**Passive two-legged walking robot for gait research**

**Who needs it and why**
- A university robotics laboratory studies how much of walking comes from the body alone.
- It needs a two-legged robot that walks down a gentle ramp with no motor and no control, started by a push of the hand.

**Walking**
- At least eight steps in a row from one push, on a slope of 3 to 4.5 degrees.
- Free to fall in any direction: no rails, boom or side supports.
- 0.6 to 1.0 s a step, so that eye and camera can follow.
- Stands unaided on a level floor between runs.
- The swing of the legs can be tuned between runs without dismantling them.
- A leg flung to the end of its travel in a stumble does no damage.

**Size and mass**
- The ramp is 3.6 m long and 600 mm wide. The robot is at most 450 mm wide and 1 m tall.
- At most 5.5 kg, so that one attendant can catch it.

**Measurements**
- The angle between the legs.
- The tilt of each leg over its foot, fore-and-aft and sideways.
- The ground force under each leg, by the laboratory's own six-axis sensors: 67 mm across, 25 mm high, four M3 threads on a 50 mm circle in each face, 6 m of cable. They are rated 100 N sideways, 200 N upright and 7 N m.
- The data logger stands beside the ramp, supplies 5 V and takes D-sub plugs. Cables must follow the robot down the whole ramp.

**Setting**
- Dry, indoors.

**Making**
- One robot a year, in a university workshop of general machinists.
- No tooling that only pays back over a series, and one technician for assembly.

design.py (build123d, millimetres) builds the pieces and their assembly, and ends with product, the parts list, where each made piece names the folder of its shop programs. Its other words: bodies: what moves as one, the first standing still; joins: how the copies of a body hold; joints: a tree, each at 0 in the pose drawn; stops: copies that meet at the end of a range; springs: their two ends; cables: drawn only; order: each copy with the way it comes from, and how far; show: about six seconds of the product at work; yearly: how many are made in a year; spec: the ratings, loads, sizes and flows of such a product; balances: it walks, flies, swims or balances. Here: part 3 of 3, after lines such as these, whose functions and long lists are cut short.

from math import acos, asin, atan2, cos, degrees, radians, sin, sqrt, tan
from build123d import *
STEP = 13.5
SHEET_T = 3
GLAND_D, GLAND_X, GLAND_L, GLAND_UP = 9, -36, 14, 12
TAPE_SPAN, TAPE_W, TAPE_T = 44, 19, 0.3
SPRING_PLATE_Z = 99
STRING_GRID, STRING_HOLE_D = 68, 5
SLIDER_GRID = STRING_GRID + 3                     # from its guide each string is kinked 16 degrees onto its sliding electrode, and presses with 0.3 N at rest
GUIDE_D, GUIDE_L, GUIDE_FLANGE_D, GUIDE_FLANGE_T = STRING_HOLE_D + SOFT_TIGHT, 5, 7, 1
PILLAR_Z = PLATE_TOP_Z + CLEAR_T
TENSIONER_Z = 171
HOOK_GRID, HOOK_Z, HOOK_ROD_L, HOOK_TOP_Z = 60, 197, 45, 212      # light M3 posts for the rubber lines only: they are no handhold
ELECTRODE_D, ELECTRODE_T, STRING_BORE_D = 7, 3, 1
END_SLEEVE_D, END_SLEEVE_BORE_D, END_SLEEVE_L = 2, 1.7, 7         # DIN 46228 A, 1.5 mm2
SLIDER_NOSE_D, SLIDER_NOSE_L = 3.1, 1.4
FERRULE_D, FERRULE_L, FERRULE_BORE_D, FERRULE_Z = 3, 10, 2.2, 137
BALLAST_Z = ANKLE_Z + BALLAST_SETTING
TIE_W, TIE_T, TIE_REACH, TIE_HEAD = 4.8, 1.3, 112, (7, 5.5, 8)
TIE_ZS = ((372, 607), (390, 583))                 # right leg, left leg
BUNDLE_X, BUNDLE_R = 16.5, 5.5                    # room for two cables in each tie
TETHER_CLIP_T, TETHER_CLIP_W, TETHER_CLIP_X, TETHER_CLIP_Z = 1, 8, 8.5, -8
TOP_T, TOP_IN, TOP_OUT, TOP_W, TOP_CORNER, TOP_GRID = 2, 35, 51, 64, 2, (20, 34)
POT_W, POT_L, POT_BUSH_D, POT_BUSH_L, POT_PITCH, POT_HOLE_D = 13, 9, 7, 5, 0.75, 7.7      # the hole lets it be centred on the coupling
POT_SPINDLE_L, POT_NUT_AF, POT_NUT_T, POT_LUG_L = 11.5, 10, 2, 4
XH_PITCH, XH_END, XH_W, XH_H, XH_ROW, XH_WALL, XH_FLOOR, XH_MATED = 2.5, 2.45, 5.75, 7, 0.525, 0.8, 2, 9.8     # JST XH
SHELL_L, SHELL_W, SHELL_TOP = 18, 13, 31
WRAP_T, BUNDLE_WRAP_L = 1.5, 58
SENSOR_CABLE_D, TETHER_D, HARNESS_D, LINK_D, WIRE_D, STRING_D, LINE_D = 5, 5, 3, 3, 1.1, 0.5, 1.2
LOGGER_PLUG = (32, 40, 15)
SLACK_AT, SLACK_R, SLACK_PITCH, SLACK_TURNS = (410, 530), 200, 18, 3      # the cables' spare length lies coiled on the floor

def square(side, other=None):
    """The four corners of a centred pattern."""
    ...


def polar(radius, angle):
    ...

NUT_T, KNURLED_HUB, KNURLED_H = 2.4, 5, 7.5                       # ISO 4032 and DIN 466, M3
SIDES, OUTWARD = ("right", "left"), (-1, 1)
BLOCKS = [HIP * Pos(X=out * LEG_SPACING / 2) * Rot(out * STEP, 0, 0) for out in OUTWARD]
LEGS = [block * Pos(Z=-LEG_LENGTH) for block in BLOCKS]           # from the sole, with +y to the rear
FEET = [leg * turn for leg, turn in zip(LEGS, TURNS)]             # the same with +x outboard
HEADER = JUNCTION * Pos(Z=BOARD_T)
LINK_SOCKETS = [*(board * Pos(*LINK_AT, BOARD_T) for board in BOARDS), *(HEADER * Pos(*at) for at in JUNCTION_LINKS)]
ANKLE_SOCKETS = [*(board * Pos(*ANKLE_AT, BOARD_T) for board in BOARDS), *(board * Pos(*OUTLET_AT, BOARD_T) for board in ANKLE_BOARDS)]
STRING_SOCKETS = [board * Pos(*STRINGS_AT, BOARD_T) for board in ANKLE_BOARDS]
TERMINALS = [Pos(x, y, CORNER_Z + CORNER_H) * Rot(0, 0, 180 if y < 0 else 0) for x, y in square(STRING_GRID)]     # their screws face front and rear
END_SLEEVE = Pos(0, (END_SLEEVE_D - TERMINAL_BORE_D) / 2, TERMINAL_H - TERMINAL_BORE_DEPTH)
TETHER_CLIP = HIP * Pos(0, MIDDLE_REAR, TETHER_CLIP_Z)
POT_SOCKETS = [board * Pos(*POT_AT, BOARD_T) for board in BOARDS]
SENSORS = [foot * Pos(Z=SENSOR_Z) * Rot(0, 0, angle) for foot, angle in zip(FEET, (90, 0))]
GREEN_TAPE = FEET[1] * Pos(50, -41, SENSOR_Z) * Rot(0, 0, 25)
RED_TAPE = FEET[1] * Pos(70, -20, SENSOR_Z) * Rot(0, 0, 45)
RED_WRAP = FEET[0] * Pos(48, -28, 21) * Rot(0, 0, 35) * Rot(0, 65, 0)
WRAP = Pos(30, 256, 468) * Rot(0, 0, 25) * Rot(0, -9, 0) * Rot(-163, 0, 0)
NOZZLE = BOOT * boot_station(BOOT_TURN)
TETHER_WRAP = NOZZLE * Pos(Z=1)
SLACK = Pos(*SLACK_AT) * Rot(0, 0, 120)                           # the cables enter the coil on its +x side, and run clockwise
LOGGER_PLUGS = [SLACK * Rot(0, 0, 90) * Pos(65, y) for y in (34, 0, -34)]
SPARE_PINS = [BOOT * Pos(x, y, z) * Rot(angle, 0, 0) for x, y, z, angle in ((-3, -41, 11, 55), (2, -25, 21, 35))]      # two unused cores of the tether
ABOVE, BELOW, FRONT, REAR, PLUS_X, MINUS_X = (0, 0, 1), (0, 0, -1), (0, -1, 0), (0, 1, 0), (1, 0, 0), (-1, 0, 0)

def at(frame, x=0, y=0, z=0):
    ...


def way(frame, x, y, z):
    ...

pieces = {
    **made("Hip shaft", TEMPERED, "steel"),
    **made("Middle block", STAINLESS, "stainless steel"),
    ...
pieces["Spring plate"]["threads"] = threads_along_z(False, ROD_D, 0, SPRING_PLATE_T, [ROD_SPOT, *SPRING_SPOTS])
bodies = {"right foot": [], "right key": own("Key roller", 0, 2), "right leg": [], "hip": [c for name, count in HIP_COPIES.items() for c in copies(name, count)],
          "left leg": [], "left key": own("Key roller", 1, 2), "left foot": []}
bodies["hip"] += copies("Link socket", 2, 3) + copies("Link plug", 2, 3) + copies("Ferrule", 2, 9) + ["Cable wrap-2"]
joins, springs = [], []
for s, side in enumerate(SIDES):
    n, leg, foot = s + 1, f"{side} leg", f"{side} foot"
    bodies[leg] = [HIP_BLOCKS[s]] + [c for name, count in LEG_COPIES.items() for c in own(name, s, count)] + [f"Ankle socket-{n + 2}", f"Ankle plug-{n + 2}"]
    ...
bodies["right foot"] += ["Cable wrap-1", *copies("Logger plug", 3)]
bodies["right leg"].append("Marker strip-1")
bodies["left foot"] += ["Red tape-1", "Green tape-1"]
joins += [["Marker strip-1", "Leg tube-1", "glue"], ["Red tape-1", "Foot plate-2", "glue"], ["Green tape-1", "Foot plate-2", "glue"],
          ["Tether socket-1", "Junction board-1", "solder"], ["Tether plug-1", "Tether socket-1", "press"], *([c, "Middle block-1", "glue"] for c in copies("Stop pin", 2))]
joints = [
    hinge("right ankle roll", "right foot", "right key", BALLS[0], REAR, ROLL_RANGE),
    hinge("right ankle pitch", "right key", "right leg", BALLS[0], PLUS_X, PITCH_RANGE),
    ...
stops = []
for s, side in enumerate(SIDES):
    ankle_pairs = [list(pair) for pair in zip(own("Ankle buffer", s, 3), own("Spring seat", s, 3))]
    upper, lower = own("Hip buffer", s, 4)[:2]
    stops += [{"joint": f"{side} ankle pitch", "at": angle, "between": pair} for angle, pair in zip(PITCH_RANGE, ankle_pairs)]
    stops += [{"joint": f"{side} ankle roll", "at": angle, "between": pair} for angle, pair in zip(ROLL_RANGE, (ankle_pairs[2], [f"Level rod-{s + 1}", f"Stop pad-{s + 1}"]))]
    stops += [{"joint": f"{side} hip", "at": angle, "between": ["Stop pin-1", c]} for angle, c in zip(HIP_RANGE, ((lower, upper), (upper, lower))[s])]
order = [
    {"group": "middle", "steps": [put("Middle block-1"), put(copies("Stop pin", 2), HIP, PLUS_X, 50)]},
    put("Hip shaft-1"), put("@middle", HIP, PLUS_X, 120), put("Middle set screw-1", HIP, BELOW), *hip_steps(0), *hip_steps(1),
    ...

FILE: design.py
def via(body, frame, *points):
    """Points of a cable in one frame: (x, y, z), or (x, y, z, direction)."""
    return [[body, at(frame, *p[:3]), way(frame, *p[3]) if len(p) > 3 else None] for p in points]


def cable(d, finish, *stretches):
    """Where a point has no direction, the cable runs on the arc through its two neighbours."""
    points = [p for stretch in stretches for p in stretch]
    for before, here, after in zip(points, points[1:], points[2:]):
        if here[2] is None:
            come, go = Vector(here[1]) - Vector(before[1]), Vector(after[1]) - Vector(here[1])
            here[2] = list((come.normalized() * go.length + go.normalized() * come.length).normalized())
    return {"d": d, "finish": finish, "through": points}


def through_ties(s, y):
    return via(f"{SIDES[s]} leg", LEGS[s], *[(OUTWARD[s] * BUNDLE_X, y, z + dz, ABOVE) for z in TIE_ZS[s] for dz in (-TIE_W, TIE_W)])


def to_logger(k):
    """Through the green wrap, down to the floor, along it behind the left foot, and round the coil to plug k in its middle."""
    x, floor, curl = (k - 1) * TETHER_D, TETHER_D / 2, (SLACK_R - SLACK_TURNS * SLACK_PITCH) / 2
    trail = [at(Pos(*spot, floor) * Rot(0, 0, heading), y=-x) for spot, heading in (((6, 410), 90), ((30, 500), 55), ((125, 595), 40))]
    coil = [(*polar(SLACK_R - x - SLACK_PITCH * angle / 360, -angle), floor) for angle in range(0, 360 * SLACK_TURNS + 1, 45)]
    return (via("hip", WRAP, (x, 0, 0, ABOVE), (x, 0, BUNDLE_WRAP_L, ABOVE)) + via("hip", Pos(x, x / 2, 0), (30, 308, 290))
            + via("right foot", Pos(x, x / 2, 0), (30, 318, 140), (22, 328, 45)) + via("right foot", Pos(), (*trail[0], REAR), *trail[1:])
            + via("right foot", SLACK, *coil, (curl, x - curl, floor, MINUS_X), (x, 0, floor, REAR))
            + via("right foot", LOGGER_PLUGS[k], (-10, 0, LOGGER_PLUG[2] / 2, PLUS_X), (0, 0, LOGGER_PLUG[2] / 2, PLUS_X)))


def sensor_leads(s):
    """One ankle's four strings with their rubber lines, and the nine leads to the plug on the ankle board."""
    leg, foot, frame, found = f"{SIDES[s]} leg", f"{SIDES[s]} foot", LEGS[s], []
    crimp, neck, neck_z = FERRULE_Z + FERRULE_L / 2, 3 + LINE_D / 2, HOOK_Z + KNURLED_HUB / 2
    sleeves = [at(place * END_SLEEVE, z=END_SLEEVE_L) for place in TERMINALS]

    def to_plug(place):
        """Up behind the tensioner plate, and over into the contact so many places from the plug's middle."""
        x = place * XH_PITCH
        return via(leg, STRING_SOCKETS[s], (x, 10, -4, ABOVE), (x, 11, 22, ABOVE), (x, 5.5, 27.5, FRONT), (x, 0, 22, BELOW), (x, 0, XH_MATED, BELOW))

    for sleeve, anchor, (x, y), hook in zip(sleeves, square(STRING_GRID), square(SLIDER_GRID), square(HOOK_GRID)):
        i, front = 1 if x > 0 else -1, y < 0
        found.append(cable(STRING_D, "dark grey plastic", via(foot, frame, (*sleeve, ABOVE)),
                           via(leg, frame, (*anchor, SPRING_PLATE_Z - GUIDE_FLANGE_T, ABOVE), (*anchor, SPRING_PLATE_Z + GUIDE_L, ABOVE),
                               (x, y, PILLAR_Z - SLIDER_NOSE_L, ABOVE), (x, y, crimp, ABOVE))))
        # The rubber line is tied round the neck of its knurled nut, stretched to twice its length: it pulls 1 N at rest, and stays taut at every tilt. A jam nut keeps the setting.
        post = frame * Pos(*hook) * Rot(0, 0, degrees(atan2(y, x)))
        found.append(cable(LINE_D, "grey rubber", via(leg, frame, (x, y, crimp, ABOVE), (*anchor, TENSIONER_Z, ABOVE), (*anchor, TENSIONER_Z + SHEET_T, ABOVE)),
                           via(leg, post, (neck + 1, 0, neck_z - 5, ABOVE), (0, neck, neck_z, MINUS_X), (-neck, 0, neck_z, FRONT), (0, -neck, neck_z, PLUS_X), (neck, 0, neck_z, REAR))))
        red = [(x - 3 * i, -22, 157), (x - 8 * i, 4, 157), (14 * i, 19, 157), (9 * i, 37, 158)] if front else [(x - 8 * i, 37, 156), (15 * i, 43, 160)]
        found.append(cable(WIRE_D, "red plastic", via(leg, frame, (x, y, FERRULE_Z + FERRULE_L, ABOVE), (x, y, FERRULE_Z + FERRULE_L + 4, ABOVE), *red), to_plug(i * (3 if front else 4))))
        green = [(x - 2 * i, -20, 124), (21 * i, -6, 140), (13 * i, 20, 149), (4 * i, 38, 155)] if front else [(x - 12 * i, 36, 124), (11 * i, 42, 148)]
        toward = (0, 1, 0.2) if front else (-i, 0, 0.2)
        found.append(cable(WIRE_D, "#1f9a70 plastic", via(leg, frame, (x + toward[0] * ELECTRODE_D / 2, y + toward[1] * ELECTRODE_D / 2, PILLAR_Z + ELECTRODE_T / 2, toward), *green),
                           to_plug(i * (1 if front else 2))))
    # The ground wire runs from terminal to terminal round three sides, and shares each sleeve with the string's doubled end.
    top, wide = sleeves[0][2], STRING_GRID / 2 + 7
    for turn, start, end in ((-90, sleeves[3], sleeves[0]), (0, sleeves[0], sleeves[1]), (90, sleeves[1], sleeves[2])):
        span = via(foot, frame * Rot(0, 0, turn), (-29, -36, top + 5, PLUS_X), (0, -wide, top - 8, PLUS_X), (29, -36, top + 5, PLUS_X))
        found.append(cable(WIRE_D, "white plastic", via(foot, frame, (*start, ABOVE)), span, via(foot, frame, (*end, BELOW))))
    found.append(cable(WIRE_D, "white plastic", via(foot, frame, (*sleeves[2], ABOVE), (24, 46, 76)), via(leg, frame, (12, 62, 104), (3, 50, 145)), to_plug(0)))
    return found


def leg_cables(s):
    """The ankle's harness of six cores, the potentiometer's three leads, and the link of seven cores to the junction board."""
    leg, out, block = f"{SIDES[s]} leg", OUTWARD[s], BLOCKS[s]
    loop = [[(-14, 28, -140), (-6, 95, -62), (0, 160, 0), (0, 140, 42)], [(18, 30, -125), (40, 92, -75), (58, 162, -28), (48, 140, 12)]][s]
    found = [cable(HARNESS_D, "light grey plastic", via(leg, ANKLE_SOCKETS[s + 2], (0, 0, XH_MATED, ABOVE)), via(leg, LEGS[s], (0, 30, BALLAST_Z + 20, ABOVE), (out * 9, 18, 335)),
                   through_ties(s, 2.8), via(leg, block, *loop, (0, 55, 32), (0, 0, 30, FRONT), (-13, -38, 27), (-16, -50, 8)),
                   via(leg, ANKLE_SOCKETS[s], (0, 0, XH_MATED, BELOW)))]
    for k in (-1, 0, 1):
        lug = via(leg, block, (out * (TOP_OUT + POT_L / 2), -3.5 * k, -POT_W / 2 - POT_LUG_L, BELOW), (out * 57, -3.5 * k, -34), (out * 42, -14 - 2 * k, -44 - k), (out * 24 + 2, -35 - k, -32 - k))
        found.append(cable(WIRE_D, "#e6dc78 plastic", lug, via(leg, POT_SOCKETS[s], (out * k * XH_PITCH, -7, XH_MATED + 6), (out * k * XH_PITCH, 0, XH_MATED, BELOW))))
    # Each link has slack for its leg's whole swing, from stop to stop.
    arch = [[(5, -50, -1), (22, -55, -12), (40, -56, 2), (44, -58, 46)], [(-8, -58, 16), (-8, -44, 40), (-2, -10, 50), (2, 30, 44), (-12, 48, 48), (-30, 42, 60)]][s]
    over = [(-1, -5), (4, 4)][s]
    found.append(cable(LINK_D, "#f0ead0 plastic", via(leg, LINK_SOCKETS[s], (0, 0, XH_MATED, ABOVE)), via(leg, block, *arch),
                       via("hip", LINK_SOCKETS[s + 2], (*over, XH_MATED + 11), (0, 0, XH_MATED, BELOW))))
    return found

# Supply: one rail of 5 V and 16 mA from the data logger, off the robot. It comes up the tether to the junction board, and on by a link to each leg board.
# Strings: 5 V on the ferrules (red), ground on the foot electrodes (white), and each sliding electrode (green) to one buffer of the leg board, by the ankle board and the harness.
# Potentiometers: 5 V, wiper and ground (yellow) to the leg board. The ten signals return by the links and the tether.
# Force sensors: each is fed and read by its own receiver at the logger, by its pale cable. There is no drive, and so no brake and no stop button.
# The tether is 5 m long and the sensors' cables 6 m, for a ramp of 3.6 m. The attendant walks beside it and carries their slack.
cables = [
    *sensor_leads(0), *sensor_leads(1), *leg_cables(0), *leg_cables(1),
    cable(SENSOR_CABLE_D, "#e8e4d4 plastic", via("right foot", SENSORS[0], (GLAND_X, -GLAND_L / 2, GLAND_UP, FRONT)), via("right foot", RED_WRAP, (0, 0, 0, ABOVE), (0, 0, TAPE_W, ABOVE)),
          via("right leg", FEET[0], (84, -5, 62), (94, 0, 108), (88, 0, 155), (63, 1, 212), (36, 2, 282), (20, 3, 338)), through_ties(0, -2.6),
          via("right leg", Pos(), (-64, -18, 634)), via("hip", Pos(), (-38, 50, 671), (-15, 105, 694), (10, 161, 700), (25, 203, 678), (28, 218, 620), (28, 228, 545)), to_logger(0)),
    cable(SENSOR_CABLE_D, "#e8e4d4 plastic", via("left foot", SENSORS[1], (GLAND_X, -GLAND_L / 2, GLAND_UP, FRONT)), via("left foot", FEET[1], (-26, -36, 12), (2, -48, 9)),
          via("left foot", GREEN_TAPE, (0, 0, 8, (1, 0, 0.2))), via("left foot", RED_TAPE, (TAPE_W / 2 - 2, 2, 19, (1, 0.6, 0.7))),
          via("left leg", FEET[1], (72, 8, 58), (68, 22, 102), (67, 22, 152), (56, 18, 207), (39, 12, 264), (23, 3, 322)), through_ties(1, -2.6),
          via("left leg", Pos(), (72, 62, 652)), via("hip", Pos(), (70, 110, 678), (68, 175, 668), (63, 256, 638), (54, 296, 598), (42, 288, 540), (36, 256, 500)), to_logger(2)),
    cable(TETHER_D, "light grey plastic", via("hip", NOZZLE, (0, 0, 0, ABOVE)), via("hip", TETHER_WRAP, (0, 0, TAPE_W, ABOVE)),
          via("hip", TETHER_CLIP, (0, 31, 52), (0, 17, 30), *[(0, TETHER_D / 2 + TETHER_CLIP_T, z * TETHER_CLIP_W / 2, BELOW) for z in (1, -1)], (2, 18, -28), (10, 75, -62)),
          via("hip", Pos(), (22, 169, 664), (26, 208, 572)), to_logger(1)),
    *[cable(WIRE_D, "white plastic", via("hip", HEADER, (x, -SHELL_W / 2, SHELL_TOP - 5, FRONT)), via("hip", pin, (0, 0, 0, ABOVE), (0, 0, FERRULE_L, ABOVE)))
      for x, pin in zip((-3, 3), SPARE_PINS)]]


def gait(stance, rock, swing, toe, roll, seconds):
    """A moment of the step: each leg's angle from the vertical (forward of the hip is negative), the sideways rock, and the swinging foot's ankle."""
    return {"move": {"right ankle pitch": stance + STEP, "right ankle roll": -rock, "right hip": -stance - STEP, "left hip": swing - STEP,
                     "left ankle pitch": toe, "left ankle roll": -roll}, "seconds": seconds}


STRIDE = [gait(-8, 8, 14, -8, 0, 0.45), gait(-3, 12, 0, 0, 0, 0.35), gait(0, 6, -15, 0, 0, 0.4), gait(1, 0, -14, 12, 0, 0.35),
          gait(0, 6, -13, 0, 0, 0.3), gait(-3, 12, 0, 0, 6, 0.35), gait(-8, 8, 16, 0, 0, 0.4), gait(-STEP, 0, STEP, 0, 0, 0.45)]

product = {
    "name": "Passive biped walker", "yearly": 1, "pieces": pieces, "bodies": bodies, "joins": joins, "joints": joints, "stops": stops,
    "springs": springs, "cables": cables, "order": order, "balances": True,
    "show": 2 * STRIDE,
    "spec": {"grams": 4270},
}
